**Small solar field robot with a planting auger**

**Who needs it and why**
- Market gardeners and trial plots want holes bored and crops watched without a tractor on the soil.
- We are a young company and need the first units with growers next season. Details will change after that, so little money may be tied up before the first sale.
- 20 units a year, at a middle price.

**What it does**
- Drives along prepared beds at 1 m/s and turns round on a 1.5 m headland.
- Bores full-width holes 75 mm deep with the augers growers already own: 76 mm across, 300 mm long, 16 mm shank, 5 mm cross bolt.
- Passes over 40 mm clods with the tool raised.
- Looks ahead and to both sides from at least 0.7 m up. People nearby can tell where it is looking, and find it friendly.
- Carries a flat satellite terminal (298 x 259 mm, 1.1 kg) under open sky, and a further 50 N on top.

**Power**
- 25.6 V nominal supply, 170 W average draw, 2.5 h on a charge.
- Recharges from the sun, also when switched off, and from a mains charger.

**Loads and safety**
- The auger's point takes 170 N upward, or 150 N from any side, without damage.
- Climbs and stands on 10 degree slopes, and stays put if power fails.
- Emergency stop to ISO 13850.

**Limits**
- With the tool raised: 700 mm wide, 1.1 m long, 1.1 m high.
- 60 kg, so that two people can lift it into a van.
- Works outdoors in rain, dust, mud and summer sun.
- Growers service it on the farm with hand tools.

# The design

**What the weight allows**

I start with weight, because a light robot can only push an auger as hard as it sits on the ground. My budget is 45 kg. Until the first unit is on the scales I size the drives for 51 kg, or 500 N, with the centre of mass about 43 mm ahead of the middle and 280 mm up. Both are layout estimates.

A 10 degree slope pulls with 500 x sin 10° = 87 N, and rolling drag adds about 50 N. Two driven wheels and castors would be cheaper, but even nose up a driven rear pair carries only 500 x (107 cos 10° + 280 sin 10°)/300 = 257 N. At a grip of 0.4 that gives 103 N, so it doesn't climb. I drive all four wheels and steer by skidding, which also saves the steering gear.

Skidding sets the wheelbase. Turning on the spot at a friction of 0.6 takes 0.6 x 500 x 150/248 = 181 N at the treads, or 5.8 N m a wheel with 254 mm tyres. Each wheel has 6 N m rated and 10 peak. A 400 mm wheelbase would ask 7.7 N m, so I keep 300 mm on a 496 mm track.

**Four motors in a narrow tub**

The body is a tub of folded 5052 sheet, 2 and 3 mm thick, 486 x 370 mm, with its floor 75 mm above the ground. A welded tube frame would need separate covers to keep mud off the chains and battery. The tub is frame and cover at once, and at 20 a year laser and brake need no tooling. M5 screws run into clinch nuts, since most seams can't be reached from inside.

A planetary gearmotor with brake and encoder reaches 207 mm behind its mounting face, and the inner walls stand 218 mm apart. Two motors on one axle line can't fit. So each drives its axle by a chain, from 40 mm along and 72 mm up, and opposite motors pass side by side. The chain runs in a 70 mm pod between inner and side wall. 15 to 21 teeth turn 120 rpm into 86, which is 1.14 m/s.

The axle is C45 with 17 mm journals. With all 500 N on one wheel, 53.5 mm outside its bearing, the moment is 27 N m, about 56 MPa. Bent sheet walls never line up exactly, so the bearings are self-aligning. Their housings are turned, with pilots that sit in the walls.

The brakes close when their current fails. Each holds 0.1 x 40 x 21/15 = 5.6 N m at its wheel, so the front pair alone gives 88 N against the slope's 87, and all four 176.

**Keeping the auger upright**

A vertical slide would be the plain answer, but its guides would stand in the soil the auger throws up. A single arm would tip the auger through the whole swing. I use a parallelogram of two folded links, 140 mm long, turning in polymer bushes. A 100 mm actuator stroke swings them 95 degrees and moves the tool 206 mm, from 50 mm above the ground to 156 mm below it. The price is fore-and-aft drift, so the wheels creep up to 40 mm to keep the auger in its hole.

With the links level, about 144 N of feed lifts the front wheels (500 x 193/672), and a similar pull lifts the rear ones. A load pin in the actuator's rear eye stops the feed at 100 N and the pull at 120 N. On a 10 degree slope at 45 kg, 93 N of feed or 67 N of pull is enough, so both limits must come down there. The lift moves the tool up to 2.2 times as far as the actuator, so pull and tool weight need (120 + 55) x 2.2 = 385 N of its 500. Its screw locks itself.

A stone pushing 150 N fore or aft at the point has a long lever on the links. At full depth the lower link sees 150 x 436/(76 x cos 45°) = 1.2 kN, under 6 MPa on each bush, where acetal yields at about 65.

Sideways, the same stone bends the 12 mm spindle with 150 x 346 = 52 N m, or 308 MPa. Soft 420 stainless would have almost nothing left, so it has to be hardened to 45 HRC. It then yields at about 1,200 MPa, enough even with the stress doubled at its collar. A spherical bearing under the lower shelf takes side load and thrust, and a universal joint connects the motor, so the bent 5 mm bracket needn't be square. The joint slides on the motor's key and passes no thrust to the gear.

**Roof, cage and face**

The roof is one vacuum-formed ASA shell, 2.5 mm thick, with 6 degrees of draft and 14 mm blends. It needs one simple tool; a printed roof this size would come in pieces. Its arch of 393 mm radius lets two flexible 25 W solar modules bend to it. In the sun the 508 mm between end screws grows about 1.9 mm over 40 K, so 6 mm sleeves sit in 8 mm holes.

A TIG-welded cage of 30 x 1.5 mm tube carries the satellite terminal, the radio and a canister with the satellite receiver. On top of the terminal the mobile hotspot would cover an eighth of its face, so it sits on the back of the radio, on pads that let it come off to be charged. With 50 N at mid-rail the tube sees 8 MPa. With it all over one rear foot, a 56 mm wide strip of the 3 mm deck, back to the tub's screws, would see 50 x 121/84 = 72 MPa.

Fixed cameras alone would be simpler, but nobody could tell where the robot is looking. So it gets a head with eyes, a mouth and a hat, on two servos. The middle of the front tube is taken by the centre rail's joint, so the head stands to the right, away from the drill motor. I allow 0.6 kg with its centre 100 mm above the tilt axis and 28 mm ahead of it: tilted 30 degrees down on a 10 degree slope that is 0.50 N m of the servo's 0.7. Head, hat, canister and clamps are printed in nylon powder, which needs no tools and is easy to change after the first season.

**Wires, and getting at them**

The 20 Ah lithium iron phosphate battery sits low between the motors. Either of two stop buttons opens a contactor that feeds every drive, and cuts the brakes' current. One at the rear alone would be out of reach of someone at the auger, so the second sits on the cage's front tube, 573 mm up and 215 mm to the left of the auger, past the end of the drill motor. Solar and mains charging join on the battery's side of the isolator, so the robot charges when it is switched off. An ASA well bonded into the shell keeps the lift's dirt away from the electrics. All the shell's leads end in one latched plug, with a loop long enough to reach under the raised shell.

I build the drive pods on their inner walls, screw them to the floor, then fit deck, end panels, lift, trays and skirts. Battery, hatch, shell and cage follow from above, then wheels and drill. Service runs backward: eight screws and five plugs free the cage, six screws the shell, four the hatch.

**Against the brief**

- Size: met. 622 mm wide, 960 long, 955 high. It is 1,010 mm long with the links level.
- Mass: met at 45 kg, and at 51. Lifting it by the cage is to be tested once the deck is stiffer: on two feet, 500 N gives 250 x 121/84 = 360 MPa, past its yield of about 240.
- Speed: met on firm ground at 1.14 m/s; in loose beds to be tested.
- Headland: the raised robot sweeps about 1.12 m, so it fits. Skid turns in soft soil are to be tested, since 5.8 of 6 N m leaves little.
- Slope: met on firm ground. Climbing takes 87 N plus about 50 N of rolling drag, of 189 N rated. The brakes hold it nose up and nose down.
- Hole: the depth is met, 85 mm at full width. The chuck takes the growers' 16 mm shanks and 5 mm bolts. Whether 100 N of feed bores it in firm soil is to be tested.
- Clods: missed. On firm, flat ground the auger's point rides at 50 mm and the front lip at 59, but with the rear wheels on 40 mm clods the point drops 40 x 322/300 = 43 mm. The lift must raise it at least 33 mm more. Tyres that sink into a soft bed call for more still, so that is to be tested; on rougher ground the auger comes off.
- Tool loads: the spindle passes on paper, and so do the bushes fore and aft. Upward, 170 x 2.2 = 374 N stays within the actuator's 500. The links under side load, and the rest of the chain, are to be tested. The side load also puts about 330 N on the gearmotor's shaft, which its maker has to confirm.
- Top load: met on the cage's rails, with 8 MPa of about 65 beside a weld, and 72 of the deck's 240.
- Terminal: carried under open sky, with nothing on top of it. The canister and the radio stand beside it, and the hotspot is close to the radio's whips, so the reception of all three is to be tested.
- Running time: met when new, 512 Wh/170 W = 3.0 h.
- Charging: met from mains and sun, also when switched off, but the sun is slow. 50 W needs at least ten hours of full sun, and the terminal shades the right module.
- View: met. The eyes are 813 mm up and pan 90 degrees each way. Whether people find the face friendly is to be tested.
- Emergency stop: to be assessed to ISO 13850. One button is at the rear, the other within reach of the auger. The rear one still needs a yellow ground.
- Auger guard: missed. The auger needs a guard round it before any robot goes to a grower. A fixed one has to end more than 40 + 43 = 83 mm up to pass the clods, so a hand or a toe fits under it. One that closes the gap has to slide up 156 mm as the auger goes down, in the soil that it throws up. How to do that is still to be worked out. Hung ahead of the front wheels, the guard makes the rear ones lift at a smaller pull, so the 120 N limit and the clearance over clods are to be checked with it on. Each kilogram of it also adds 1.7 N to the slope's 87, and the front brakes alone hold 88.
- Weather: to be tested.
- Service: met with hand tools, though a battery change means taking off cage and shell.
- Price: not costed.

The model doesn't have these changes yet: it lacks the guard round the auger, the higher lift, the stiffer deck, the spindle's hardening, the yellow ground and the lower feed and pull limits on slopes.

design.py (build123d, millimetres) builds the pieces and their assembly, and ends with product, the parts list, where each made piece names the folder of its shop programs. Its other words: bodies: what moves as one, the first standing still; joins: how the copies of a body hold; joints: a tree, each at 0 in the pose drawn; loops: pins that close a linkage; couples: gears, screws, belts and cables; rolls: how it runs on the floor; cables: drawn only; order: each copy with the way it comes from, and how far; show: about six seconds of the product at work; along: threaded on before the wire is fixed; digs: goes into the ground; carries: the load of its use; yearly: how many are made in a year; spec: the ratings, loads, sizes and flows of such a product; drives: what moves each axis; tools: tool points with their payload; tolerances: datums, sizes and fits that matter, by piece. Part 1 of 5:

FILE: design.py
"""Solar field robot: four-wheel skid-steer base, parallelogram lift with an auger, pan-tilt camera head."""
import math
from functools import cache

from build123d import *

# The nose points to -x and the robot's left is -y. Pieces of the body share the datum on the ground between the wheels.

X, Y, Z = Vector(1, 0, 0), Vector(0, 1, 0), Vector(0, 0, 1)
BOTH = (-1, 1)
CLEAR = {3: 3.4, 4: 4.5, 5: 5.5, 6: 6.6, 8: 9}  # clearance holes
PITCH = {3: 0.5, 4: 0.7, 5: 0.8, 6: 1, 8: 1.25}
CLINCH = {4: (5.4, 7.9, 2), 5: (6.4, 8.7, 2)}  # clinch nuts: shank, body, height
TAPPING_PILOT, TAPPING_DEPTH = 2.3, 12.5

# Sheet
SHEET, BEND = 3, 4
THIN, THIN_BEND = 2, 2
SKIN, PLATE, STRAP, STRAP_BEND = 1.5, 4, 5, 5
KNEE, THIN_KNEE, STRAP_KNEE = SHEET + BEND, THIN + THIN_BEND, STRAP + STRAP_BEND
NOTCH = 4  # corner relief between two flanges

# Tub
TUB_X, TUB_Y, TUB_BOTTOM, TUB_TOP = 243, 185, 75, 283
FLOOR = TUB_BOTTOM + THIN
PAN_TOP, SEAM_Z, SEAM_Y = 108, 97, 110
POD = 70  # room for the chain between side wall and inner wall
WALL_OUT = TUB_Y - SHEET - POD
WALL_IN = WALL_OUT - SHEET
FLANGE = 29
WALL_ROW, SIDE_ROW, END_ROW = WALL_IN + 17, TUB_Y - 17, TUB_X - 17  # screw rows of the flanges
SIDE_SCREW_X, CORNER_SCREW_Y, PANEL_SCREW_Y, PANEL_SCREW_Z = (-215, 0, 215), (132, 160), (30, 95), 249
SPACERS = [(0, 245), *[(s * x, z) for s in BOTH for x, z in ((208, 245), (221, 233))]]
FOOT_SCREW_X, WALL_TOP_X, SIDE_TOP_X = (-190, 0, 190), (-150, 150), (-200, 0, 200)
WALL_WINDOWS = [((-100, 100), (102, 166)), ((-145, -16), (180, 256)), ((16, 68), (180, 256)), ((150, 192), (180, 256))]  # x and z
LIP_BACK, LIP_HALF, LIP_REACH, LIP_DROP, LIP_SCREWS = -200, 130, 50, 15, [(-218, -60), (-218, 60)]
ISOLATOR_AT, VENT_AT = (0, 140), (-60, 245)  # on the rear panel
REFLECTOR_AT, REFLECTOR = (131, 212), (36, 16)  # y and z on the right front corner; length and height

# Wheels and their drives
TYRE_R, TYRE_Y, AXLE_X, LUGS = 127, 248, 150, 30
BOLT_CIRCLE, RIM_DISC = 70, 4
BEARING_D, BEARING_W, SEAL_W = 40, 16, 7  # self-aligning 2203-2RS, good for 1.5 degrees, and a 25 x 40 x 7 lip seal
CIRCLIP, CIRCLIP_GROOVE, GROOVE_W = 1.75, 42.5, 1.85  # DIN 472 for a 40 mm bore
HOUSING_D, HOUSING_CIRCLE, HOUSING_FLANGE, HOUSING_BOSS, OUTER_W, INNER_W = 69, 57, 6, 47, 28, 20
HOUSING_PILOT, PILOT_W, LEDGE_D, LEDGE = 40, 2.5, 35, 1.5  # the pilot sits in the wall, and the bearing against the ledge
FLOAT = 1  # of the inner bearing in its housing, each way
AXLE_D, AXLE_BODY, AXLE_PLAY, RELIEF = 17, 22, 0.03, (2, 0.25)  # the play comes off the seats of sprocket and hub; width and depth of the reliefs
INNER_SHOULDER, OUTER_SHOULDER = WALL_IN - LEDGE - FLOAT, TUB_Y + LEDGE
AXLE_START = INNER_SHOULDER - BEARING_W - 1.5
ACCESS_D = 60  # behind each tyre, to reach the motor's screws and the chain
HUB_START, HUB_FACE, HUB_END = OUTER_SHOULDER + BEARING_W, TYRE_Y - RIM_DISC // 2, 256
HUB_NOSE, HUB_BODY, HUB_FLANGE, HUB_FLANGE_W, HUB_PILOT, HUB_WINDOW, HUB_WINDOW_CIRCLE = 25, 34, 88, 14, 30, 20, 58
AXLE_END, AXLE_THREAD, HUB_WASHER = HUB_END - 1, 20, 4
CHAIN_PITCH, CHAIN_LINKS, MOTOR_TEETH, AXLE_TEETH, CHAIN_Y = 6.35, 44, 15, 21, 122  # ANSI 25
AXLE_KEYS = [(6, 20, CHAIN_Y + 5, AXLE_BODY, 3.5), (5, 28, 228, AXLE_D, 3)]  # DIN 6885: width, length, middle, shaft, depth
MOTOR_SHIFT, MOTOR_CIRCLE, MOTOR_PILOT, MOTOR_SHAFT, TENSION = (-40, 72), 42, 24, 12, 3
MOTOR_PLUGS = [(150, 31, 14), (196, 28, 9)]  # power, and encoder with brake: behind the mounting face, reach, diameter
WHEEL_CLOCK = {-AXLE_X: 42, AXLE_X: 78}

# Battery
BATTERY_X, BATTERY, GRIP = 22, (115, 175, 166), (22, 120, 20)  # its carrying strap: width, span, rise
PAD, PAD_SQUEEZE = 10, 2.7  # the foam under the bar takes up 2 mm either way in the battery's height
BATTERY_Z = FLOOR + THIN
BATTERY_TOP = BATTERY_Z + BATTERY[2]
POLE_X, POLE_Y, POLE_H, LUG, FUSE_OUTLET = 40, 60, 12, 2, 48
BAR_X, BAR_Z = BATTERY_X - 32, BATTERY_TOP + PAD - PAD_SQUEEZE
PILLAR_Y, PILLAR_D, PILLAR_LENGTH = 96, 12, BAR_Z - BATTERY_Z

# Deck, skirt and shell
DECK = TUB_TOP + SHEET
SKIRT_Y, SKIRT_TOP, SKIRT_REAR, SKIRT_GAP = 270, 355, 327, 0.3
SHOULDER, CHEEK, NOSE = Vector(-298, SKIRT_Y), Vector(-318, 240), Vector(-379, 72)  # corners of the skirt's front
HIP, TAIL = Vector(307, SKIRT_Y), Vector(SKIRT_REAR, 250)
SWEEP = (NOSE - CHEEK).normalized()
FRONT_NORMAL = Vector(SWEEP.Y, -SWEEP.X)
SKIRT_SEAMS, SKIRT_SCREW_X, SKIRT_SCREW_Z = (-217, 6), (-204, -4, 17, 217), 337
BRACKET_SCREW_Z, BRACKET_ALONG, BRACKET_REAR_Y = 343, (30, 146), (60, 114)
BRACKET_ROOT, BRACKET_TIP, BRACKET_FOOT, RIVET_ROW, BRACKET_RIVETS = 50, 24, 28, -18, (-15, 15)
SOCKET_ALONG, SOCKET_Z, SOCKET_D, SOCKET_FLANGE, SOCKET_PITCH = 101, 323, 20, (32, 3), 24
RAIL_X, RAIL_ROW, RAIL_SCREW_X, RAIL_KINK = (-277, 255), 250, (-262, -90, 90, 240), 351
RAIL_WINDOWS = [((x, x + 86), (303, 327)) for x in range(-256, 150, 101)]  # x and z
SHELL_SCREW_X, SHELL_SCREW_Z, SHELL_HOLE = (-269, -226, 239), 368, 8
SHELL_WALL, SHELL_DRAFT, SHELL_FILLET, SHELL_FOOT = 2.5, 6, 14, SKIRT_TOP + 2
RIM_SEAL = 3  # square foam strip under the shell's rim, squeezed by a third on the skirt
ARCH_R, ARCH_Z, BROW_R, BROW_Z, SHOULDER_LEAN = 393, 118, 210, 320, 24
BACK_KNEE, BACK_LEAN, HIP_LEAN = 402, 21, 17
THROAT_Y, THROAT_X, THROAT_R = 61, -285, 12  # opening for the lift
WELL_BACK, WELL_WALL, WELL_BOND, WELL_LAP, WELL_FLANGE, WELL_FLANGE_X = -32, 2, 1, 12, 20, (-254, -54)  # shuts the lift off from the electrics
WELL_SEAL, WELL_GAP, WELL_TAIL = 6, 4.5, (5, 3)  # height of the foam under it, free and squeezed, and the tail that it sticks by
HOOD_X, HOOD_WALL, HOOD_RIM = -381, 3, (5, 2)  # width and thickness of the rim on the shell
HOOD_ROWS = [(HOOD_X, 78, 66, 500, 505), (-342, 112, 80, 502, 509), (-266, 112, 62, 507, 514)]  # x, half width at foot and eaves, eaves, ridge
HOOD_RELIEF, HOOD_RELIEF_R = 10, 5  # the roof's edge clears the raised lift, whose actuator is 2 mm longer or shorter as sold
STOP_Y, STOP_Z, STOP_D = -180, 374, 22
SUPPORT_W, SUPPORT_KINK, SUPPORT_LEG, SUPPORT_SLOT, SUPPORT_RIVETS = 76, 344, 35, (33, 353), (-27, 0, 27)  # behind the stop button
OUTLET_D, OUTLET_NUT, OUTLET_Y, OUTLET_Z, HEAD_OUTLET, HEAD_OUTLET_BOSS = 16, 20, (-45, 0, 45), 455, (-273, 74, 515), 28  # sockets for what the cage carries
HOOD_OUTLETS = [HEAD_OUTLET, (HEAD_OUTLET[0], -HEAD_OUTLET[1], HEAD_OUTLET[2])]  # head, front stop button
MODULE_X, MODULE_LENGTH, MODULE_ARC, MODULE_T, CELL, CELL_PITCH = 6, 528, 270, 2, 124, 127
TAPE, TAPE_W = 1, 20
MODULE_R = ARCH_R + TAPE
MODULE_TILT = math.degrees((MODULE_ARC / 2 + 1) / ARCH_R)
LEAD_X, LEAD_TILT = 240, 5  # where the modules' leads pass the shell
HATCH_X, HATCH_Y, HATCH_LAP, GASKET, GASKET_W, LID_GAP = (-38, 84), 108, 21, 3, 8, 2
HATCH_SCREWS = [(x, s * 82) for x in (HATCH_X[0] - 14, HATCH_X[1] + 14) for s in BOTH]
LID_X, LID_Z = (HATCH_X[0] - HATCH_LAP, HATCH_X[1] + HATCH_LAP), DECK + LID_GAP
POWER_GROMMET, SIGNAL_GROMMET, CAN_GROMMET = (20, 6), (20, 4), (12, 4)  # hole and cable; the deck's holes pass a lead's plug, and its slit grommet goes in afterward
POWER_RISERS = {"right front": (-198, 96), "left front": (-152, 96), "right rear": (135, 0), "left rear": (135, 90), "plus": (135, 30), "minus": (135, 60),
                "charge": (135, -30), "lift": (-78, 96), "lift in the well": (-135, 34)}
SIGNAL_RISERS = {"right front": (-190, -96), "left front": (-160, -96), "right rear": (135, -90), "left rear": (135, -60), "height": (-130, -96), "thrust": (-100, -96),
                 "height in the well": (-120, -34), "thrust in the well": (-150, -34)}
FAN_AT, FAN, FAN_PITCH, FILTER_H = (285, 0), (60, 25, 57), 50, 7  # side, height and bore; it draws from under the deck's overhang
AIR_OUTLETS, AIR_OUTLET_D = [(-286, s * 155) for s in BOTH], 40
DECK_DRAINS = [(x, s * y) for x, y in ((-262, 222), (0, 215), (300, 242)) for s in BOTH]  # outside the tub

# Trays for the electrics
TRAY_Y, TRAY_HALF, TRAY_X, MOUNT_H = 187, 62, (-238, 212), 20
TRAY_Z = DECK + MOUNT_H
TRAY_TOP = TRAY_Z + SKIN
MOUNTS = [(x, y) for x in (-222, 196) for y in (147, 222)]
EAR, EAR_Y, TRAY_VENT = 3, 46, (20, 30)
UNITS = {"Wheel driver-1": (-175, 1), "Tool driver-1": (-94, 1), "Wheel driver-2": (-13, 1), "Drive fuse block-1": (58, 1), "Solar charger-1": (114, 1), "Solar charger-2": (165, 1),
         "Computer-1": (-154, -1), "Servo converter-1": (108, -1), "Computer converter-1": (163, -1)}
DECK_UNITS = {"Fuse block-1": (255, 182), "Contactor-1": (192, 55), "Charge fuse block-1": (192, -55), "Harness socket-1": (266, -100)}
FUSES, FUSE_PITCH = {"Fuse block": (40, 5, 5, 2, 3), "Drive fuse block": (20, 25, 20, 3), "Charge fuse block": (10, 3, 3)}, 13  # amperes
CONTACTOR_POLE, CONTACTOR_H, DIODE_LUG = 12, 56, 1
HARNESS_H, HARNESS_TOP, HARNESS_CATCH = 36, 56, 0.6
PORTS, PORT_Y = {"control": (-42, 22), "supply": (-28, 8), "receiver": (-16, 36), "radio": (16, 36), "terminal": (30, 36), "head": (44, 36)}, 45  # on the computer
BOARD_X, BOARD, BOARD_HOLES, STANDOFF = 8, (130, 80, 1.6), [(x, y) for x in (-60, 60) for y in (-35, 35)], 10
BOARD_PLUGS = {"right front encoder": (-42, 32), "left front encoder": (-21, 32), "right rear encoder": (0, 32), "left rear encoder": (21, 32), "supply": (44, 32),
               "auger encoder": (-46, -32), "lift potentiometer": (-32, -32), "load pin": (-18, -32), "drivers": (-4, -32), "head": (10, -32),
               "fan": (24, -32), "precharge": (46.5, -32), "coil": (58, 14), "stop": (58, 0), "usb": (-64, 0)}

# Cage
TUBE, TUBE_WALL, COPE_TIP = 30, 1.5, 5
CAGE_X, CAGE_Z, CAGE_HALF, RAIL_Y, FRONT_POST_Y = (-337, 272), 573, 306, 289, 250
POSTS = [(x, s * y) for x, y in zip(CAGE_X, (FRONT_POST_Y, RAIL_Y)) for s in BOTH]
CUP_D, CUP_H, CUP_FLOOR, CUP_SCREW, CUP_HOLE, DRAIN = 37, 50, 12, 9, 7.5, 4
POST_LENGTH = CAGE_Z - DECK - CUP_FLOOR

# Lift
LINK, LIFT_RAISED = 140, 50
PIVOT_X, PIVOT_Z = -305, (303, 379)
TOOL_PIVOT_X = PIVOT_X - LINK * math.cos(math.radians(LIFT_RAISED))
TOOL_PIVOT_Z = [z + LINK * math.sin(math.radians(LIFT_RAISED)) for z in PIVOT_Z]
LINK_HALF, BOSS, PIN_D, PIN_HALF, BUSH_D, LINK_TUBE = 50, 14, 12, 51.5, 14, 20
PIN_SPIGOT, PIN_PLAY, PIN_HEAD, PIN_FLATS, PIN_THREAD, PIN_WASHER = 9, 0.03, (16, 4), 13, 14, (5.3, 15, 1.2)  # the pins sit in reamed holes
KEEPER, KEEPER_T = 20, 1.5  # the load pin's tab: reach and thickness
WEB_START, WEB_END, WINDOW, LOWER_WEB = (-5, 100), (-82, 60), 32, (25, 115, 20)
CRANK, CRANK_ANGLE, ACTUATOR_LENGTH, ACTUATOR_RISE, STROKE = 68, 112, 205, 25, 100
EYE_SPACER = 36
CHEEK_FOOT, CHEEK_SCREWS, CHEEK_ROW = (-285, LID_X[0] - 1), (-270, -END_ROW, -90), 73
CHEEK_WINDOW = [(-284, 308, 8), (-100, 308, 6), (-100, 324, 6), (-284, 370, 8)]
LINK_WINDOW = [(-22, 10, 5), (-8, 68, 5), (-96, 10, 5)]
DECK_NOTCH = (-280, 53)
PLATE_X, PLATE_HALF, PLATE_Z = -419, 70, (392, 590)
CARRIER_Z, TOOL_SCREWS, TOOL_TOP, TOOL_PITCH = (396, 542), [(-32, 432), (32, 432)], 528, 41
TOOL_HOLES = [(y, TOOL_TOP - k * TOOL_PITCH) for k in range(4) for y in (-16, 16)]  # for a short tool, the drill hangs one or two rows lower
STANDOFFS = TOOL_HOLES[:6]
SPARE_HOLES = [(y, 578) for y in (-58, -16, 16, 58)] + [(s * 58, z) for s in BOTH for z in (404, 512)]

# Drill
AUGER_X, TOOL_GAP, SHELF_Z, SHELF_HALF = -472, 20, (400, 581), 28
DRILL_CIRCLE, DRILL_TURN, DRILL_MOTOR_Z, DRILL_MOTOR_X = 51, -25, 47, 30
SPINDLE_D, SPINDLE_PLAY, SPINDLE_Z = 12, 0.02, (352, 548)
COLLAR_D, COLLAR_W, COLLAR_ROOT = 15, 1, 0.3  # narrow, so that it hardly notches the spindle; the bearing's chamfer clears its root
COUPLING_D, COUPLING_Z, COUPLING_BORE, DRILL_KEY = 24, (529, 577), 20, 4
CROSS_PIN, CROSS_PIN_Z = 4, (539, 360)
BALL_D, BALL_W, BALL_RING = 18, 10, (22, 7)  # spherical plain bearing GE 12 under the lower shelf
BALL_Z = SHELF_Z[0] - BALL_RING[1] / 2
SLEEVE_D, SLEEVE_BORE, SLEEVE_LENGTH, SLEEVE_BOSS, SLEEVE_FLANGE, SLEEVE_CIRCLE, SLEEVE_CLEAR = 22, 17, 25, (27, 10), (44, 4), 35, 19
CHUCK_D, CHUCK_Z, CHUCK_SHOULDER = 28, (324, BALL_Z - BALL_W / 2 - 0.3), SHELF_Z[0] - SLEEVE_LENGTH - 1
SHANK_D, SHANK_TOP, CROSS_BOLT_Z = 16, 350, 336
AUGER_D, AUGER_TUBE, AUGER_PITCH, AUGER_TURNS, FLIGHT_Z, AUGER_TIP = 76, 24, 85, 1.75, 121, 50

# Head
POST_X, POST_Y, POST_FOOT, POST_TOP, POST_SECTIONS = -341, 143, 600, 698, ((30, 48), (32, 72))
CLAMP_R, CLAMP_EAR, CLAMP_SCREW, CLAMP_GAP, CLAMP_SEAT = 22, 27, 21, 0.5, 8
PAN_Y, TILT_Z, SERVO, SERVO_OFFSET, SERVO_LEDGE = 136, 735, (20, 40, 37), 10, 686
SERVO_SCREWS = [(x, SERVO_OFFSET + y) for x in (-5, 5) for y in (-24, 24)]
HORN_D, HORN_SCREW, HORN_TOP, YOKE_HALF, YOKE_TOP, YOKE_SCREW, TILT_CASE_SCREW = 20, 7, 701, 24, 22, 13, (5.5, 715)
HEAD_WALL, HEAD_FULLNESS = 2.5, 2.4
HEAD_ROWS = [(22, -19, 13, 30), (27, -39, 15, 48), (37, -58, 17, 62), (55, -72, 18, 73), (77, -77, 19, 77),
             (100, -72, 17, 72), (117, -64, 12, 62), (128, -55, 4, 47), (133, -49, -7, 33)]  # from the tilt axis: height, face, back, half width
HEAD_TOP, HAT_X, HAT_PLUG, HAT_WALL, HAT_BARB, HAT_COLLAR = HEAD_ROWS[-1][0], -29, (14, 24), 1.5, 0.6, 11
COVER_AT, COVER, COVER_OPENING, COVER_SCREW, HUB_SCREW = (6, 0, 77), (84, 62), (64, 46), 37, 24  # in the back of the head
EYE_Z, EYE_Y, EAR_X, CAMERA_D, MIC_Z, MIC_D = 78, 31, -33, 16, 92, 6
MOUTH = (46, 60, 53, 41)  # half width; height of the corners, the upper lip and the lower lip

# Canister, terminal and radio
CAN_X, CAN_D, CAN_WALL, CAN_Z, CAN_SCREW_R, CAN_BOLT_X, CAN_HUMP = 5, 178, 2.5, (577, 620, 716, 735), 77, 35, 600
CAN_LIP, CAN_ROUND, CAN_COUNT, CAN_CLOCK, CAN_DIMPLE = 1.5, 38, 6, 35, (58, 8, 28)  # the dimple in the lid: x, y, diameter
CAN_VENTS, CAN_VENT = 7, (2, 5, 606)  # slits in each group; their width, height and level
PUCK, PUCK_SCREW, RECEIVER_SCREW, CAN_CABLE, RIVET_NUT = ((52, 8), (46, 14)), 16, 14, (38, 32), 7
TERMINAL_AT, TERMINAL, TERMINAL_Z, TERMINAL_CLAMP, TERMINAL_SCREW_X, TERMINAL_SCREW_Y = (268, 165), (298, 259), (614, 632, 646), 74, 33, 27
MODEM_AT, MODEM = (-4, 626), (70, 140, 12)  # y and z on the radio's back, clear of the terminal; size
FRONT_STOP_Y, FRONT_STOP, FRONT_STOP_SCREW, FRONT_STOP_PLATE = -215, (80, 60, 48), 34, (20, 26)  # on the cage's front tube: height, width and depth of its case; the mount's plate
RADIO_FOOT, RADIO_GRIP = 545, (328, 10, 6)  # of its cable cover; the cord grip under it: x, diameter, length
RADIO_X, RADIO_HALF, RADIO_Z, RADIO_SCREW_Z, RADIO_CLAMP_Y, RADIO_CLAMP, WHIP_Y, WHIP_LENGTH = (302, 351), 27, (572, 695), (625, 675), 33, 22, 17, 260


# ---------------------------------------------------------------- features (each works on the part being built)

def toward(at, way, across=None):
    """A place whose z axis points along way."""
    return Location(Plane(origin=at, x_dir=across, z_dir=way))


def polar(radius, degrees):
    return radius * math.cos(math.radians(degrees)), radius * math.sin(math.radians(degrees))


def ring(diameter, count, start=0):
    return [polar(diameter / 2, start + 360 * k / count) for k in range(count)]


def side_plane(y):
    """A sketch plane with x and z as its axes; it extrudes toward -y."""
    return Plane.XZ.offset(-y)


def block(x, y, z, radius=0, mode=Mode.ADD):
    """A block between three pairs of faces, with rounded upright edges."""
    with BuildSketch(Plane.XY.offset(min(z))) as outline:
        with Locations((sum(x) / 2, sum(y) / 2)):
            Rectangle(abs(x[1] - x[0]), abs(y[1] - y[0]))
        if radius:
            fillet(outline.vertices(), radius)
    extrude(outline.sketch, abs(z[1] - z[0]), mode=mode)


def pad(plane, corners, amount, mode=Mode.ADD):
    """An extruded outline; a corner is (u, v) or (u, v, radius)."""
    with BuildSketch(plane) as outline:
        with BuildLine():
            Polyline(*[corner[:2] for corner in corners], close=True)
        make_face()
        for u, v, radius in (corner for corner in corners if len(corner) == 3):
            fillet(outline.vertices().sort_by_distance((u, v, 0))[0], radius)
    extrude(outline.sketch, amount, dir=plane.z_dir, mode=mode)


def rods(points, way, diameter, length, mode=Mode.ADD):
    with Locations(*[toward(point, way) for point in points]):
        Cylinder(diameter / 2, length, align=(Align.CENTER, Align.CENTER, Align.MIN), mode=mode)


def holes(points, way, diameter, depth):
    rods(points, way, diameter, depth, Mode.SUBTRACT)


def slots(plane, places, length, width, depth, angle=0):
    with BuildSketch(plane) as outline:
        with Locations(*places):
            SlotCenterToCenter(length, width, rotation=angle)
    extrude(outline.sketch, depth, dir=plane.z_dir, mode=Mode.SUBTRACT)


def windows(plane, spans, depth, radius=8):
    """Openings with round corners, each between two u and two v."""
    with BuildSketch(plane) as outline:
        for u, v in spans:
            with Locations((sum(u) / 2, sum(v) / 2)):
                RectangleRounded(u[1] - u[0], v[1] - v[0], radius)
    extrude(outline.sketch, depth, dir=plane.z_dir, mode=Mode.SUBTRACT)


def spin(profile, mode=Mode.ADD):
    """A profile of (radius, z) or (radius, z, fillet), revolved about z."""
    with BuildSketch(Plane.XZ) as section:
        with BuildLine():
            Polyline(*[corner[:2] for corner in profile], close=True)
        make_face()
        for r, z, radius in (corner for corner in profile if len(corner) == 3):
            fillet(section.vertices().sort_by_distance((r, z, 0))[0], radius)
    revolve(section.sketch, Axis.Z, mode=mode)


def drilled(diameter, mouth, depth):
    """The profile of a blind hole with its drill point; a negative depth runs toward -z."""
    point = math.copysign(0.3 * diameter, depth)
    return [(0, mouth), (diameter / 2, mouth), (diameter / 2, mouth + depth), (0, mouth + depth + point)]


def fold(start, end, out, up, leg=0, angle=90, t=SHEET, r=BEND):
    """A bend and its leg. start and end lie on the sheet's outer face, which runs on toward out; the leg rises toward up."""
    start, end = Vector(start), Vector(end)
    arc = lambda radius, turn: (polar(radius, turn - 90)[0], r + t + polar(radius, turn - 90)[1])
    run = Vector(*polar(leg, angle))
    with BuildSketch(Plane(start, x_dir=out, z_dir=out.cross(up))) as section:
        with BuildLine():
            for radius in (r, r + t):
                ThreePointArc(arc(radius, 0), arc(radius, angle / 2), arc(radius, angle))
            Line(arc(r, 0), arc(r + t, 0))
            inner, outer = Vector(arc(r, angle)), Vector(arc(r + t, angle))
            Polyline(inner, inner + run, outer + run, outer) if leg else Line(inner, outer)
        make_face()
    extrude(section.sketch, (end - start).length, dir=(end - start).normalized())


def tangents(circles):
    """The outline round circles (u, v, radius) that follow each other anticlockwise, as a sketch."""
    touch = []
    for (u0, v0, r0), (u1, v1, r1) in zip(circles, circles[1:] + circles[:1]):
        turn = math.degrees(math.atan2(v1 - v0, u1 - u0) - math.acos((r0 - r1) / math.hypot(u1 - u0, v1 - v0)))
        touch += [Vector(u0, v0) + polar(r0, turn), Vector(u1, v1) + polar(r1, turn)]
    corners = [p for p, q in zip(touch, touch[1:] + touch[:1]) if (p - q).length > 1e-6]
    with BuildSketch() as outline:
        Polygon(*corners, align=None)
        for u, v, radius in circles:
            if radius:
                with Locations((u, v)):
                    Circle(radius)
    return outline.sketch


def band(plane, path, amount, t, r):
    """Sheet that follows a path with rounded bends; the metal lies to the path's left."""
    with BuildSketch(plane) as section:
        with BuildLine():
            FilletPolyline(*path, radius=r + t)
            offset(amount=t, side=Side.LEFT)
        make_face()
    extrude(section.sketch, amount, dir=plane.z_dir)


# ---------------------------------------------------------------- standard parts

def hex_socket(top, across, depth):
    with BuildSketch(Plane.XY.offset(top)) as hexagon:
        RegularPolygon(across / 2, 6, major_radius=False)
    extrude(hexagon.sketch, -depth, mode=Mode.SUBTRACT)


def shank(d, length):
    return [(0, -length), (0.38 * d, -length), (d / 2, 0.12 * d - length), (d / 2, 0)]


@cache
def make_button_screw(d, length):
    head, height, key = {3: (5.7, 1.65, 2), 4: (7.6, 2.2, 2.5), 5: (9.5, 2.75, 3), 6: (10.5, 3.3, 4)}[d]
    with BuildPart() as screw:
        spin([*shank(d, length), (head / 2, 0), (head / 2, 0.15 * height), (0.4 * head, 0.65 * height), (0.25 * head, height), (0, height)])
        hex_socket(height, key, height / 2)
    return screw.part


@cache
def make_cap_screw(d, length):
    head, key = {3: (5.5, 2.5), 4: (7, 3), 5: (8.5, 4), 6: (10, 5), 8: (13, 6)}[d]
    with BuildPart() as screw:
        spin([*shank(d, length), (head / 2, 0), (head / 2, 0.9 * d), (0.45 * head, d), (0, d)])
        hex_socket(d, key, 0.55 * d)
    return screw.part


@cache
def make_set_screw(d, length):
    with BuildPart() as screw:
        spin([*shank(d, length), (0, 0)])
        hex_socket(0, d / 2, 0.4 * d)
    return screw.part


@cache
def make_tapping_screw(length):
    with BuildPart() as screw:
        spin([(0, -length), (0.3, -length), (1.45, 2.3 - length), (1.45, 0), (2.75, 0), (2.75, 1.4), (1.8, 2.4), (0, 2.4)])
    return screw.part


@cache
def make_washer(bore, outside, thickness):
    with BuildPart() as washer:
        spin([(bore / 2, 0), (outside / 2, 0), (outside / 2, thickness), (bore / 2, thickness)])
    return washer.part


@cache
def make_nut(d, across, height, collar=0):
    with BuildPart() as nut:
        with BuildSketch():
            RegularPolygon(across / 2, 6, major_radius=False)
        extrude(amount=height)
        if collar:
            rods([(0, 0, height)], Z, across - 1, collar)
        holes([(0, 0, 0)], Z, d, height + collar)
    return nut.part


@cache
def make_clinch_nut(d):
    spigot, body, height = CLINCH[d]
    with BuildPart() as nut:
        spin([(d / 2, -0.9), (spigot / 2, -0.9), (spigot / 2, 0), (body / 2, 0), (body / 2, height), (d / 2, height)])
    return nut.part


@cache
def make_insert(d, length):
    with BuildPart() as insert:
        spin([(d / 2, 0), (d / 2 + 0.5, 0), (d / 2 + 0.5, -length), (d / 2, -length)])
    return insert.part


@cache
def make_rivet(grip):
    with BuildPart() as rivet:
        spin([(0, 2.4), (2, 1.8), (3.5, 0), (2, 0), (2, -grip), (3.5, -grip), (2, -grip - 1.8), (0, -grip - 2.4)])
    return rivet.part


@cache
def make_rivet_nut():
    with BuildPart() as nut:
        spin([(2.5, 1), (5, 1), (5, 0), (RIVET_NUT / 2, 0), (RIVET_NUT / 2, -12), (2.5, -12)])
    return nut.part


@cache
def make_spring_pin(length):
    r = CROSS_PIN / 2
    with BuildPart() as pin:
        spin([(r - 0.8, 0), (r - 0.3, 0), (r + 0.02, 0.7), (r + 0.02, length - 0.7), (r - 0.3, length), (r - 0.8, length)])
        block((0, CROSS_PIN), (-0.15, 0.15), (0, length), mode=Mode.SUBTRACT)
    return pin.part


@cache
def make_grommet(hole, bore, wall, bead=0.6):
    """Its groove grips a wall from z = 0 up; with no bore it is a blanking grommet."""
    r = hole / 2
    inside = [(bore / 2, wall + 2), (bore / 2, -2)] if bore else [(0, wall + 2), (0, wall + 0.5), (r - 2.5, wall + 0.5), (r - 2.5, -2)]
    with BuildPart() as grommet:
        spin([(r + bead, -2), (r + bead, 0), (r, 0), (r, wall), (r + 3, wall), (r + 3, wall + 2, 1), *inside])
    return grommet.part


@cache
def make_key(width, length):
    with BuildPart() as key:
        with BuildSketch():
            SlotOverall(length, width)
        extrude(amount=width)
    return key.part


# ---------------------------------------------------------------- tub

MOTOR_ANGLE = math.degrees(math.atan2(MOTOR_SHIFT[1], MOTOR_SHIFT[0]))
AXLES = [(-AXLE_X, TYRE_R), (AXLE_X, TYRE_R)]
MOTORS = [(x + MOTOR_SHIFT[0], z + MOTOR_SHIFT[1]) for x, z in AXLES]
HOUSING_HOLES = [(x + u, z + v) for x, z in AXLES for u, v in ring(HOUSING_CIRCLE, 3, 90)]
MOTOR_HOLES = [(x + u, z + v) for x, z in MOTORS for u, v in ring(MOTOR_CIRCLE, 4, MOTOR_ANGLE)]
PANEL_HOLES = [(s * y, SEAM_Z) for s in BOTH for y in PANEL_SCREW_Y] + [(s * PANEL_SCREW_Y[1], PANEL_SCREW_Z) for s in BOTH]


def notched(half_x, low, high, corners):
    """A web's outline, with reliefs in the corners where two flanges meet."""
    top = [(half_x, high - NOTCH), (half_x - NOTCH, high - NOTCH), (half_x - NOTCH, high)]
    foot = [(half_x - NOTCH, low), (half_x - NOTCH, low + NOTCH), (half_x, low + NOTCH)] if corners == 4 else [(half_x, low)]
    return foot + top + [(-x, v) for x, v in (foot + top)[::-1]]


def axle_holes(y):
    holes([(x, y, z) for x, z in AXLES], -Y, HOUSING_PILOT, SHEET)
    holes([(x, y, z) for x, z in HOUSING_HOLES], -Y, CLINCH[5][0], SHEET)
    holes([(x, y, z) for x, z in SPACERS], -Y, CLEAR[5], SHEET)


@cache
def make_floor_pan():
    x, y, leg = TUB_X - SHEET - THIN_KNEE, TUB_Y - SHEET - THIN_KNEE, PAN_TOP - TUB_BOTTOM - THIN_KNEE
    with BuildPart() as pan:
        pad(Plane.XY.offset(TUB_BOTTOM), notched(x, -y, y, 4), THIN)
        for s in BOTH:
            fold((NOTCH - x, s * y, TUB_BOTTOM), (x - NOTCH, s * y, TUB_BOTTOM), s * Y, Z, leg, t=THIN, r=THIN_BEND)
            fold((s * x, NOTCH - y, TUB_BOTTOM), (s * x, y - NOTCH, TUB_BOTTOM), s * X, Z, leg, t=THIN, r=THIN_BEND)
            holes([(u, s * (y + THIN_KNEE), SEAM_Z) for u in SIDE_SCREW_X], -s * Y, CLINCH[5][0], THIN)
            holes([(s * (x + THIN_KNEE), k * v, SEAM_Z) for k in BOTH for v in CORNER_SCREW_Y + PANEL_SCREW_Y], -s * X, CLINCH[5][0], THIN)
            holes([(u, s * WALL_ROW, TUB_BOTTOM) for u in FOOT_SCREW_X], Z, CLEAR[5], THIN)
            holes([(BAR_X, s * PILLAR_Y, TUB_BOTTOM)], Z, CLEAR[6], THIN)
        holes([(u, v, TUB_BOTTOM) for u, v in LIP_SCREWS], Z, CLINCH[5][0], THIN)
    return pan.part


@cache
def make_side_wall():
    x, top = TUB_X - KNEE, TUB_TOP - KNEE
    with BuildPart() as wall:
        pad(side_plane(TUB_Y), notched(x, TUB_BOTTOM, top, 2), SHEET)
        fold((NOTCH - x, TUB_Y, top), (x - NOTCH, TUB_Y, top), Z, -Y, FLANGE - KNEE)
        for s in BOTH:
            fold((s * x, TUB_Y, TUB_BOTTOM), (s * x, TUB_Y, top - NOTCH), s * X, -Y, TUB_Y - KNEE - SEAM_Y - 0.5)
            block((s * TUB_X, s * (TUB_X - SHEET)), (SEAM_Y + 0.5, TUB_Y - KNEE - NOTCH), (top - NOTCH, TUB_TOP))
            holes([(s * TUB_X, v, SEAM_Z) for v in CORNER_SCREW_Y], -s * X, CLEAR[5], SHEET)
        holes([(u, TUB_Y, SEAM_Z) for u in SIDE_SCREW_X], -Y, CLEAR[5], SHEET)
        holes([(u, SIDE_ROW, TUB_TOP) for u in SIDE_TOP_X], -Z, CLINCH[5][0], SHEET)
        holes([(u, TUB_Y, z) for u, z in MOTORS], -Y, ACCESS_D, SHEET)
        axle_holes(TUB_Y)
    return wall.part


@cache
def make_inner_wall():
    x, low, top, step = TUB_X - SHEET - KNEE, FLOOR + KNEE, TUB_TOP - KNEE, PAN_TOP + NOTCH
    half = [(x - NOTCH, low), (x - NOTCH, step), (x, step), (x, top - NOTCH), (x - NOTCH, top - NOTCH), (x - NOTCH, top)]
    with BuildPart() as wall:
        pad(side_plane(WALL_OUT), half + [(-u, v) for u, v in half[::-1]], SHEET)
        for z, way in ((low, -Z), (top, Z)):
            fold((NOTCH - x, WALL_IN, z), (x - NOTCH, WALL_IN, z), way, Y, FLANGE - KNEE)
        for s in BOTH:
            fold((s * x, WALL_OUT, step), (s * x, WALL_OUT, top - NOTCH), s * X, -Y, FLANGE - KNEE)
            holes([(s * (x + KNEE), PANEL_SCREW_Y[1], PANEL_SCREW_Z)], -s * X, CLINCH[5][0], SHEET)
        holes([(u, WALL_ROW, FLOOR) for u in FOOT_SCREW_X], Z, CLINCH[5][0], SHEET)
        holes([(u, WALL_ROW, TUB_TOP) for u in WALL_TOP_X], -Z, CLINCH[5][0], SHEET)
        axle_holes(WALL_OUT)
        windows(side_plane(WALL_OUT), WALL_WINDOWS, SHEET)
        slots(side_plane(WALL_OUT), MOTORS, TENSION, MOTOR_PILOT + 0.4, SHEET, MOTOR_ANGLE)  # the motors slide to tension the chains
        slots(side_plane(WALL_OUT), MOTOR_HOLES, TENSION, CLEAR[5], SHEET, MOTOR_ANGLE)
    return wall.part


def end_panel():
    top, half = TUB_TOP - KNEE, CHEEK_ROW + 12
    side = [(SEAM_Y, TUB_BOTTOM), (SEAM_Y, TUB_TOP), (half + NOTCH, TUB_TOP), (half + NOTCH, top - NOTCH), (half, top - NOTCH), (half, top)]
    pad(Plane.YZ.offset(TUB_X - SHEET), side + [(-y, z) for y, z in side[::-1]], SHEET)
    fold((TUB_X, -half, top), (TUB_X, half, top), Z, -X, FLANGE - KNEE)
    holes([(TUB_X, y, z) for y, z in PANEL_HOLES], -X, CLEAR[5], SHEET)
    holes([(END_ROW, s * CHEEK_ROW, TUB_TOP) for s in BOTH], -Z, CLINCH[5][0], SHEET)


@cache
def make_front_panel():
    with BuildPart() as panel:
        end_panel()
        holes([(TUB_X, s * PANEL_SCREW_Y[0], PANEL_SCREW_Z) for s in BOTH], -X, CLEAR[5], SHEET)
    return panel.part


@cache
def make_tie_mount():
    """The right front motor's lead is tied to these, behind the front panel."""
    with BuildPart() as mount:
        block((-6, 6), (-6, 16), (0, 11), 2)
        block((-6, 6), (7, 13), (5, 7.5), mode=Mode.SUBTRACT)
        holes([(0, 0, 0)], Z, 5, 11)
    return mount.part


@cache
def make_reflector():
    length, height = REFLECTOR
    with BuildPart() as reflector:
        with BuildSketch():
            SlotOverall(length, height)
        extrude(amount=2)
        block((-8, 8), (-4.5, 4.5), (2, 3.5), 2)
        rods([(s * 12.5, 0, 2) for s in BOTH], Z, 5, 1.5)
    return reflector.part


@cache
def make_rear_panel():
    with BuildPart() as panel:
        end_panel()
        holes([(TUB_X, *ISOLATOR_AT)], -X, STOP_D + 0.4, SHEET)
        holes([(TUB_X, *VENT_AT)], -X, 12.4, SHEET)
    return panel.part


@cache
def make_front_lip():
    way = Vector(-polar(1, LIP_DROP)[0], 0, -polar(1, LIP_DROP)[1])
    root = Vector(-TUB_X - polar(KNEE, LIP_DROP)[1], 0, TUB_BOTTOM - KNEE + polar(KNEE, LIP_DROP)[0])
    blade = Plane(root, x_dir=way, z_dir=way.cross(Y))
    with BuildPart() as lip:
        pad(Plane.XY.offset(TUB_BOTTOM), [(-TUB_X, -LIP_HALF), (LIP_BACK, -LIP_HALF, 8), (LIP_BACK, LIP_HALF, 8), (-TUB_X, LIP_HALF)], -SHEET)
        fold((-TUB_X, -LIP_HALF, TUB_BOTTOM), (-TUB_X, LIP_HALF, TUB_BOTTOM), -X, -Z, angle=LIP_DROP)
        pad(blade, [(0, -LIP_HALF), (20, -LIP_HALF, 10), (LIP_REACH, -50, 80), (LIP_REACH, 50, 80), (20, LIP_HALF, 10), (0, LIP_HALF)], SHEET)
        holes([root + way * (LIP_REACH - 20)], blade.z_dir, 14, SHEET)
        holes([(u, v, TUB_BOTTOM) for u, v in LIP_SCREWS], -Z, CLEAR[5], SHEET)
    return lip.part


@cache
def make_pod_spacer():
    return make_nut(5, 10, POD)


# ---------------------------------------------------------------- wheel drive (z is the distance from the robot's middle plane)

SPROCKET_SEAT, HUB_SEAT = AXLE_BODY - AXLE_PLAY, AXLE_D - AXLE_PLAY
AXLE_OUTSIDE = [(AXLE_D / 2 - 1, AXLE_START), (AXLE_D / 2, AXLE_START + 1), (AXLE_D / 2, INNER_SHOULDER), (SPROCKET_SEAT / 2 - 0.3, INNER_SHOULDER),
                (SPROCKET_SEAT / 2, INNER_SHOULDER + 0.3), (SPROCKET_SEAT / 2, OUTER_SHOULDER), (AXLE_D / 2, OUTER_SHOULDER), (AXLE_D / 2, HUB_START),
                (HUB_SEAT / 2, HUB_START), (HUB_SEAT / 2, AXLE_END - 1), (HUB_SEAT / 2 - 1, AXLE_END)]
AXLE_RELIEFS = [(INNER_SHOULDER - RELIEF[0], INNER_SHOULDER), (OUTER_SHOULDER, OUTER_SHOULDER + RELIEF[0])]
HUB_OUTSIDE = [(HUB_NOSE / 2 - 0.6, HUB_START), (HUB_NOSE / 2, HUB_START + 1), (HUB_NOSE / 2, HUB_START + 12), (HUB_BODY / 2, HUB_START + 15),
               (HUB_BODY / 2, HUB_FACE - HUB_FLANGE_W), (HUB_FLANGE / 2 - 1, HUB_FACE - HUB_FLANGE_W), (HUB_FLANGE / 2, HUB_FACE - HUB_FLANGE_W + 1),
               (HUB_FLANGE / 2, HUB_FACE), (HUB_PILOT / 2, HUB_FACE), (HUB_PILOT / 2, HUB_END - 1), (HUB_PILOT / 2 - 1, HUB_END)]
HUB_KEYWAY = 10.8
HUB_INSIDE = [(AXLE_D / 2 + 0.4, HUB_START), (AXLE_D / 2, HUB_START + 0.4), (AXLE_D / 2, HUB_END - 0.4), (AXLE_D / 2 + 0.4, HUB_END)]
CIRCLIP_Z = LEDGE + BEARING_W


def groove(bottom, mouth, span):
    """A square groove between two diameters."""
    spin([(bottom / 2, span[0]), (mouth / 2, span[0]), (mouth / 2, span[1]), (bottom / 2, span[1])], Mode.SUBTRACT)


def housing_profiles(width):
    """Outside and inside of a housing; z = 0 lies on the wall, and the bearing goes in from the far side."""
    pilot, flange, boss = HOUSING_PILOT / 2 - 0.1, HOUSING_D / 2, HOUSING_BOSS / 2
    return ([(pilot - 0.5, -PILOT_W), (pilot, 0.5 - PILOT_W), (pilot, 0), (flange - 0.5, 0), (flange, 0.5), (flange, HOUSING_FLANGE - 0.5),
             (flange - 0.5, HOUSING_FLANGE), (boss, HOUSING_FLANGE), (boss, width - 1), (boss - 1, width)],
            [(LEDGE_D / 2 + 0.5, -PILOT_W), (LEDGE_D / 2, 0.5 - PILOT_W), (LEDGE_D / 2, LEDGE), (BEARING_D / 2, LEDGE), (BEARING_D / 2, width - 0.5), (BEARING_D / 2 + 0.5, width)])


def bearing_housing(width):
    outside, inside = housing_profiles(width)
    spin(outside + inside[::-1])
    holes([(*at, 0) for at in ring(HOUSING_CIRCLE, 3)], Z, CLEAR[5], HOUSING_FLANGE)


@cache
def make_outer_housing():
    """Holds the locating bearing between its ledge and a circlip, and the seal in the same bore."""
    with BuildPart() as housing:
        bearing_housing(OUTER_W)
        groove(CIRCLIP_GROOVE, BEARING_D - 1, (CIRCLIP_Z, CIRCLIP_Z + GROOVE_W))
    return housing.part


@cache
def make_inner_housing():
    with BuildPart() as housing:
        bearing_housing(INNER_W)
    return housing.part


@cache
def make_bearing_outer_ring():
    with BuildPart() as outer:
        spin([(12.3, 0.5), (16.8, 0.5), (16.8, 0), (BEARING_D / 2, 0), (BEARING_D / 2, BEARING_W), (16.8, BEARING_W), (16.8, BEARING_W - 0.5), (12.3, BEARING_W - 0.5)])
    return outer.part


@cache
def make_circlip():
    with BuildPart() as clip:
        rods([(0, 0, 0)], Z, CIRCLIP_GROOVE, CIRCLIP)
        holes([(0, 0, 0)], Z, CIRCLIP_GROOVE - 7.8, CIRCLIP)
        rods([(17.5, s * 6, 0) for s in BOTH], Z, 5, CIRCLIP)
        holes([(17.5, s * 6, 0) for s in BOTH], Z, 2.5, CIRCLIP)
        block((0, CIRCLIP_GROOVE), (-4, 4), (0, CIRCLIP), mode=Mode.SUBTRACT)
    return clip.part


@cache
def make_axle_seal():
    case, lip = BEARING_D / 2 + 0.1, HUB_NOSE / 2 - 0.2  # as sold: oversize on the case, undersize at the lip
    with BuildPart() as seal:
        spin([(case, 0), (case, SEAL_W), (13.5, SEAL_W), (lip, 3), (lip, 2), (14, 2), (14.8, SEAL_W - 2), (18.5, SEAL_W - 2), (18.5, 0)])
    return seal.part


@cache
def make_axle():
    with BuildPart() as axle:
        spin([(0, AXLE_START), *AXLE_OUTSIDE, (0, AXLE_END)])
        spin(drilled(8, AXLE_END, -AXLE_THREAD), Mode.SUBTRACT)
        for span in AXLE_RELIEFS:
            groove(AXLE_D - 2 * RELIEF[1], AXLE_BODY, span)
        for width, length, middle, shaft, depth in AXLE_KEYS:
            slots(Plane((shaft / 2 - depth, 0, middle), x_dir=Z, z_dir=X), [(0, 0)], length - width, width, depth)
    return axle.part


@cache
def make_hub():
    with BuildPart() as hub:
        spin(HUB_OUTSIDE + HUB_INSIDE[::-1])
        block((0, HUB_KEYWAY), (-AXLE_KEYS[1][0] / 2, AXLE_KEYS[1][0] / 2), (HUB_START, HUB_END), mode=Mode.SUBTRACT)
        holes([(*at, HUB_FACE) for at in ring(BOLT_CIRCLE, 4)], -Z, 8, HUB_FLANGE_W)
        holes([(*at, HUB_FACE) for at in ring(HUB_WINDOW_CIRCLE, 4, 45)], -Z, HUB_WINDOW, HUB_FLANGE_W)  # to save weight, and for a key to the housing's screws
    return hub.part


@cache
def make_tyre():
    """4.10/3.50-4, with four rows of staggered tread blocks."""
    half = [(52, 24), (52, 31), (63, 31), (70, 38, 12), (92, 45, 40), (119, 39, 14), (124.5, 21), (120.5, 20.5), (121, 17.5), (125.4, 17), (TYRE_R, 2), (122.5, 1.5)]
    air = [(64, 24), (92, 38, 25), (114, 31, 12), (117, 4)]
    mirrored = lambda corners: [(r, -z, *rest) for r, z, *rest in corners[::-1]]
    with BuildPart() as tyre:
        spin(half + mirrored(half) + mirrored(air)[::-1] + air[::-1])
        for s in BOTH:
            for shift, gap in ((0, [(122.5, 0), (120.8, 19), (130, 19), (130, 0)]), (0.5, [(120.8, 19), (115, 35), (104, 41), (104, 48), (130, 48), (130, 19)])):
                with BuildPart(mode=Mode.PRIVATE) as cutter:
                    pad(side_plane(2.5), [(r, s * z) for r, z in gap], 5)
                with PolarLocations(0, LUGS, (shift + (s > 0) / 2) * 360 / LUGS):
                    add(cutter.part, mode=Mode.SUBTRACT)
    return tyre.part


@cache
def make_rim():
    """Two dished halves of a 4-inch split rim, with the valve."""
    half = [(HUB_PILOT / 2 + 0.2, RIM_DISC / 2), (47, RIM_DISC / 2, 2), (50, 12), (50, 33, 3), (60, 33), (62, 36), (64, 35), (62, 31), (52, 31), (52, 12)]
    with BuildPart() as rim:
        spin(half + [(r, -z, *rest) for r, z, *rest in half[::-1]])
        holes([(*at, -RIM_DISC / 2) for at in ring(BOLT_CIRCLE, 4)], Z, CLEAR[8], RIM_DISC)
        rods([(*polar(49, 45), 10)], Vector(*polar(-1, 45), 1), 6, 24)
    return rim.part


def pitch_radius(teeth):
    return CHAIN_PITCH / 2 / math.sin(math.pi / teeth)


def sprocket(teeth, bore, hub, key, keyway, screw):
    """A stock sprocket with keyway and set screw; its teeth lie about z = 0."""
    radius = pitch_radius(teeth)
    gap = [(radius - 2, -0.9), (radius - 1, -1.9), (radius + 0.4, -2), (radius + 3, -3), (radius + 3, 3), (radius + 0.4, 2), (radius - 1, 1.9), (radius - 2, 0.9)]
    with BuildSketch(Plane.XY.offset(-1.4)) as wheel:
        Circle(radius + 1.6)
        with PolarLocations(0, teeth):
            Polygon(*gap, align=None, mode=Mode.SUBTRACT)
    extrude(wheel.sketch, 2.8)
    rods([(0, 0, 0)], Z, hub, 13)
    holes([(0, 0, -2)], Z, bore, 16)
    block((0, keyway), (-key / 2, key / 2), (-2, 14), mode=Mode.SUBTRACT)
    holes([(0, 0, 8)], Y, screw, hub)


@cache
def make_axle_sprocket():
    with BuildPart() as wheel:
        sprocket(AXLE_TEETH, AXLE_BODY, 35, 6, 13.8, 5)
    return wheel.part


@cache
def make_motor_sprocket():
    with BuildPart() as wheel:
        sprocket(MOTOR_TEETH, MOTOR_SHAFT, 22, 4, 7.8, 4)
    return wheel.part


@cache
def make_chain():
    """The motor lies along x."""
    # The links are drawn as closed bands, with rollers on the two free runs only
    big, small, centres = pitch_radius(AXLE_TEETH), pitch_radius(MOTOR_TEETH), math.hypot(*MOTOR_SHIFT)
    loop = lambda more: tangents([(0, 0, big + more), (centres, 0, small + more)])
    lean = math.degrees(math.asin((big - small) / centres))
    with BuildPart() as chain:
        for z in (-2.4, 1.6):
            extrude(Plane.XY.offset(z) * (loop(2.9) - loop(-2.9)), 0.8, dir=Z)
        extrude(Plane.XY.offset(-1.6) * (loop(2.9) - loop(1.6)), 3.2, dir=Z)
        for s in BOTH:
            start, run = Vector(*polar(big, s * (90 - lean)), -1.6), Vector(*polar(CHAIN_PITCH, -s * lean))
            rods([start + run * k for k in range(3, 11)], Z, 3.3, 3.2)
    return chain.part


@cache
def make_wheel_motor():
    """Planetary gearhead, motor, spring-applied brake and encoder cap; the mounting face is z = 0."""
    with BuildPart() as motor:
        spin([(0, -14), (MOTOR_SHAFT / 2 + 0.05, -14), (MOTOR_SHAFT / 2 + 0.05, 2.5), (MOTOR_PILOT / 2, 2.5), (MOTOR_PILOT / 2, 0), (25, 0), (26, -1), (26, -78),
              (24, -79), (24, -82), (27, -83), (27, -163), (25, -165), (25, -183), (22, -185), (22, -205), (20, -207), (0, -207)])
        holes([(*at, 0) for at in ring(MOTOR_CIRCLE, 4)], -Z, 5, 10)
        for along, radius, d in MOTOR_PLUGS:
            rods([(0, 0, -along)], (*polar(1, MOTOR_ANGLE - 90), 0), d, radius)
    return motor.part


@cache
def make_wheel_motor_shaft():
    with BuildPart() as shaft:
        spin([(0, -13.9), (MOTOR_SHAFT / 2, -13.9), (MOTOR_SHAFT / 2, 27.5), (MOTOR_SHAFT / 2 - 0.5, 28), (0, 28)])
        block((4, 7.5), (-2, 2), (10, 26))
    return shaft.part


# ---------------------------------------------------------------- battery

PILLAR_THREAD = 14
PILLAR_OUTSIDE = [(PILLAR_D / 2 - 0.5, 0), (PILLAR_D / 2, 0.5), (PILLAR_D / 2, PILLAR_LENGTH - 0.5), (PILLAR_D / 2 - 0.5, PILLAR_LENGTH)]


@cache
def make_battery_pillar():
    with BuildPart() as pillar:
        spin([(0, 0), *PILLAR_OUTSIDE, (0, PILLAR_LENGTH)])
        spin(drilled(6, 0, PILLAR_THREAD), Mode.SUBTRACT)
        spin(drilled(6, PILLAR_LENGTH, -PILLAR_THREAD), Mode.SUBTRACT)
    return pillar.part


@cache
def make_battery_tray():
    x, y = BATTERY[0] / 2, PILLAR_Y + 10
    with BuildPart() as tray:
        block((-x, x), (-y, y), (0, THIN))
        for s in BOTH:
            fold((s * x, -y, 0), (s * x, y, 0), s * X, Z, 20, t=THIN, r=THIN_BEND)
        windows(Plane.XY, [((-38, 38), (-68, 68))], THIN)
        holes([(BAR_X - BATTERY_X, s * PILLAR_Y, 0) for s in BOTH], Z, CLEAR[6], THIN)
    return tray.part


@cache
def make_battery_pad():
    with BuildPart() as foam:
        block((-12, 12), (-78, 78), (-PAD, 0), 4)
    return foam.part


@cache
def make_battery_bar():
    y = PILLAR_Y + 10
    with BuildPart() as bar:
        block((-12, 12), (-y, y), (0, THIN))
        for s in BOTH:
            fold((s * 12, -y, 0), (s * 12, y, 0), s * X, Z, 8, t=THIN, r=THIN_BEND)
        holes([(0, s * PILLAR_Y, 0) for s in BOTH], Z, CLEAR[6], THIN)
    return bar.part

@cache
def make_battery():
    (x, y, z), (width, span, rise) = BATTERY, GRIP
    with BuildPart() as battery:
        block((-x / 2, x / 2), (-y / 2, y / 2), (0, z), 6)
        rods([(POLE_X, s * POLE_Y, z) for s in BOTH], Z, 16, POLE_H)
        holes([(POLE_X, s * POLE_Y, z + POLE_H) for s in BOTH], -Z, 6, POLE_H)
        band(Plane.YZ.offset(-width / 2), [(span / 2, z - 2), (span / 3, z + rise), (-span / 3, z + rise), (-span / 2, z - 2)], width, 2, 14)
    return battery.part


@cache
def make_battery_fuse():
    """It is bolted straight onto the plus pole."""
    with BuildPart() as fuse:
        block((-8, 8), (-8, 14), (0, LUG), 3)
        block((-9, 9), (10, FUSE_OUTLET + 8), (-9, 5), 3)
        holes([(0, 0, 0)], Z, CLEAR[6], LUG)
    return fuse.part


@cache
def make_cable_lug():
    with BuildPart() as lug:
        block((-7, 14), (-7, 7), (0, LUG), 3)
        rods([(10, 0, LUG / 2)], X, 8, 12)
        holes([(0, 0, 0)], Z, CLEAR[6], LUG)
    return lug.part


# ---------------------------------------------------------------- deck, skirt and shell

def on_front(along, s, z):
    """A place on the skirt's swept front, looking out; its x axis points up."""
    at = CHEEK + SWEEP * along
    return toward((at.X, s * at.Y, z), (FRONT_NORMAL.X, s * FRONT_NORMAL.Y, 0), Z)


def bracket_places():
    """The skirt brackets on the deck; their x axes look out."""
    faces = [on_front(along, s, DECK) for s in BOTH for along in BRACKET_ALONG] + [toward((SKIRT_REAR, s * y, DECK), X) for s in BOTH for y in BRACKET_REAR_Y]
    return [toward(face.position - face.z_axis.direction * SKIN, Z, face.z_axis.direction) for face in faces]


DECK_SCREWS = ([(x, s * SIDE_ROW) for s in BOTH for x in SIDE_TOP_X] + [(x, s * WALL_ROW) for s in BOTH for x in WALL_TOP_X]
               + [(END_ROW, s * CHEEK_ROW) for s in BOTH])
RIM_SCREWS = [(x, s * RAIL_ROW) for s in BOTH for x in RAIL_SCREW_X]
LIFT_SCREWS = [(x, s * CHEEK_ROW) for s in BOTH for x in CHEEK_SCREWS]
TRAY_MOUNTS = [(x, s * y) for s in BOTH for x, y in MOUNTS]
UNIT_EARS = [(x, y + s * EAR_Y) for x, y in DECK_UNITS.values() for s in BOTH]
FAN_HOLES = [(u * FAN_PITCH / 2, v * FAN_PITCH / 2) for u in BOTH for v in BOTH]
SOCKET_HOLES = [(u * SOCKET_PITCH / 2, v * SOCKET_PITCH / 2) for u in BOTH for v in BOTH]
SUPPORT_AT = Pos(SKIRT_REAR - SKIN, STOP_Y, DECK)
RIVETS = [place * Pos(RIVET_ROW, y, SHEET) for place in bracket_places() for y in BRACKET_RIVETS] + [SUPPORT_AT * Pos(RIVET_ROW, y, SHEET) for y in SUPPORT_RIVETS]
CAGE_SCREWS = [(x + s * CUP_SCREW, y) for x, y in POSTS for s in BOTH]


@cache
def make_deck():
    half = [(DECK_NOTCH[0], DECK_NOTCH[1], 6), (NOSE.X, DECK_NOTCH[1], 4), *[(p.X, p.Y) for p in (NOSE, CHEEK, SHOULDER, HIP, TAIL)]]
    with BuildPart() as deck:
        pad(Plane.XY.offset(TUB_TOP), half + [(x, -y, *rest) for x, y, *rest in half[::-1]], SHEET)
        for x, y in POSTS:  # ears under the cage's feet
            inward = (x + 40, math.copysign(225, y)) if x < 0 else (x, math.copysign(240, y))
            extrude(Plane.XY.offset(TUB_TOP) * tangents([(x, y, 22), (*inward, 28)]), SHEET, dir=Z)
        block(HATCH_X, (-HATCH_Y, HATCH_Y), (TUB_TOP, DECK), 8, Mode.SUBTRACT)
        for places, d in ((DECK_SCREWS + TRAY_MOUNTS + LIFT_SCREWS[1::3], CLEAR[5]), (RIM_SCREWS + HATCH_SCREWS + LIFT_SCREWS[0::3] + LIFT_SCREWS[2::3], CLINCH[5][0]),
                          (UNIT_EARS, CLINCH[4][0]), (CAGE_SCREWS, CUP_HOLE), (POSTS + DECK_DRAINS, DRAIN), (POWER_RISERS.values(), POWER_GROMMET[0]),
                          (SIGNAL_RISERS.values(), SIGNAL_GROMMET[0]), ([FAN_AT], FAN[2]), ([(FAN_AT[0] + u, FAN_AT[1] + v) for u, v in FAN_HOLES], CLEAR[4]), (AIR_OUTLETS, AIR_OUTLET_D)):
            holes([(*at, TUB_TOP) for at in places], Z, d, SHEET)
        holes([rivet.position for rivet in RIVETS], -Z, 4.1, 2 * SHEET)
    return deck.part


@cache
def make_hatch_lid():
    with BuildPart() as lid:
        block(LID_X, (-HATCH_Y - GASKET_W - 2, HATCH_Y + GASKET_W + 2), (0, THIN), 18)
        holes([(*at, 0) for at in HATCH_SCREWS], Z, CLEAR[5], THIN)
    return lid.part


@cache
def make_hatch_gasket():
    """Closed-cell foam inside the screws' row; spacers under the lid set its squeeze to a third."""
    with BuildPart() as gasket:
        block((HATCH_X[0] - GASKET_W, HATCH_X[1] + GASKET_W), (-HATCH_Y - GASKET_W, HATCH_Y + GASKET_W), (0, GASKET), 8 + GASKET_W)
        block(HATCH_X, (-HATCH_Y, HATCH_Y), (0, GASKET), 8, Mode.SUBTRACT)
    return gasket.part


FLANK_NORMAL = Vector(0, *polar(1, SHELL_DRAFT))
RAIL_FACE = Vector(0, SKIRT_Y - SKIN - THIN_KNEE, RAIL_KINK) + FLANK_NORMAL * THIN_KNEE  # where the rim rail's leaning face begins


def on_flank(x, z, s=1, depth=0):
    """A place on the shell's flank, looking out."""
    at = RAIL_FACE + Vector(0, -FLANK_NORMAL.Z, FLANK_NORMAL.Y) * ((z - RAIL_FACE.Z) / FLANK_NORMAL.Y)
    at += FLANK_NORMAL * (SHELL_WALL - depth)
    return toward((x, s * at.Y, at.Z), (0, s * FLANK_NORMAL.Y, FLANK_NORMAL.Z))
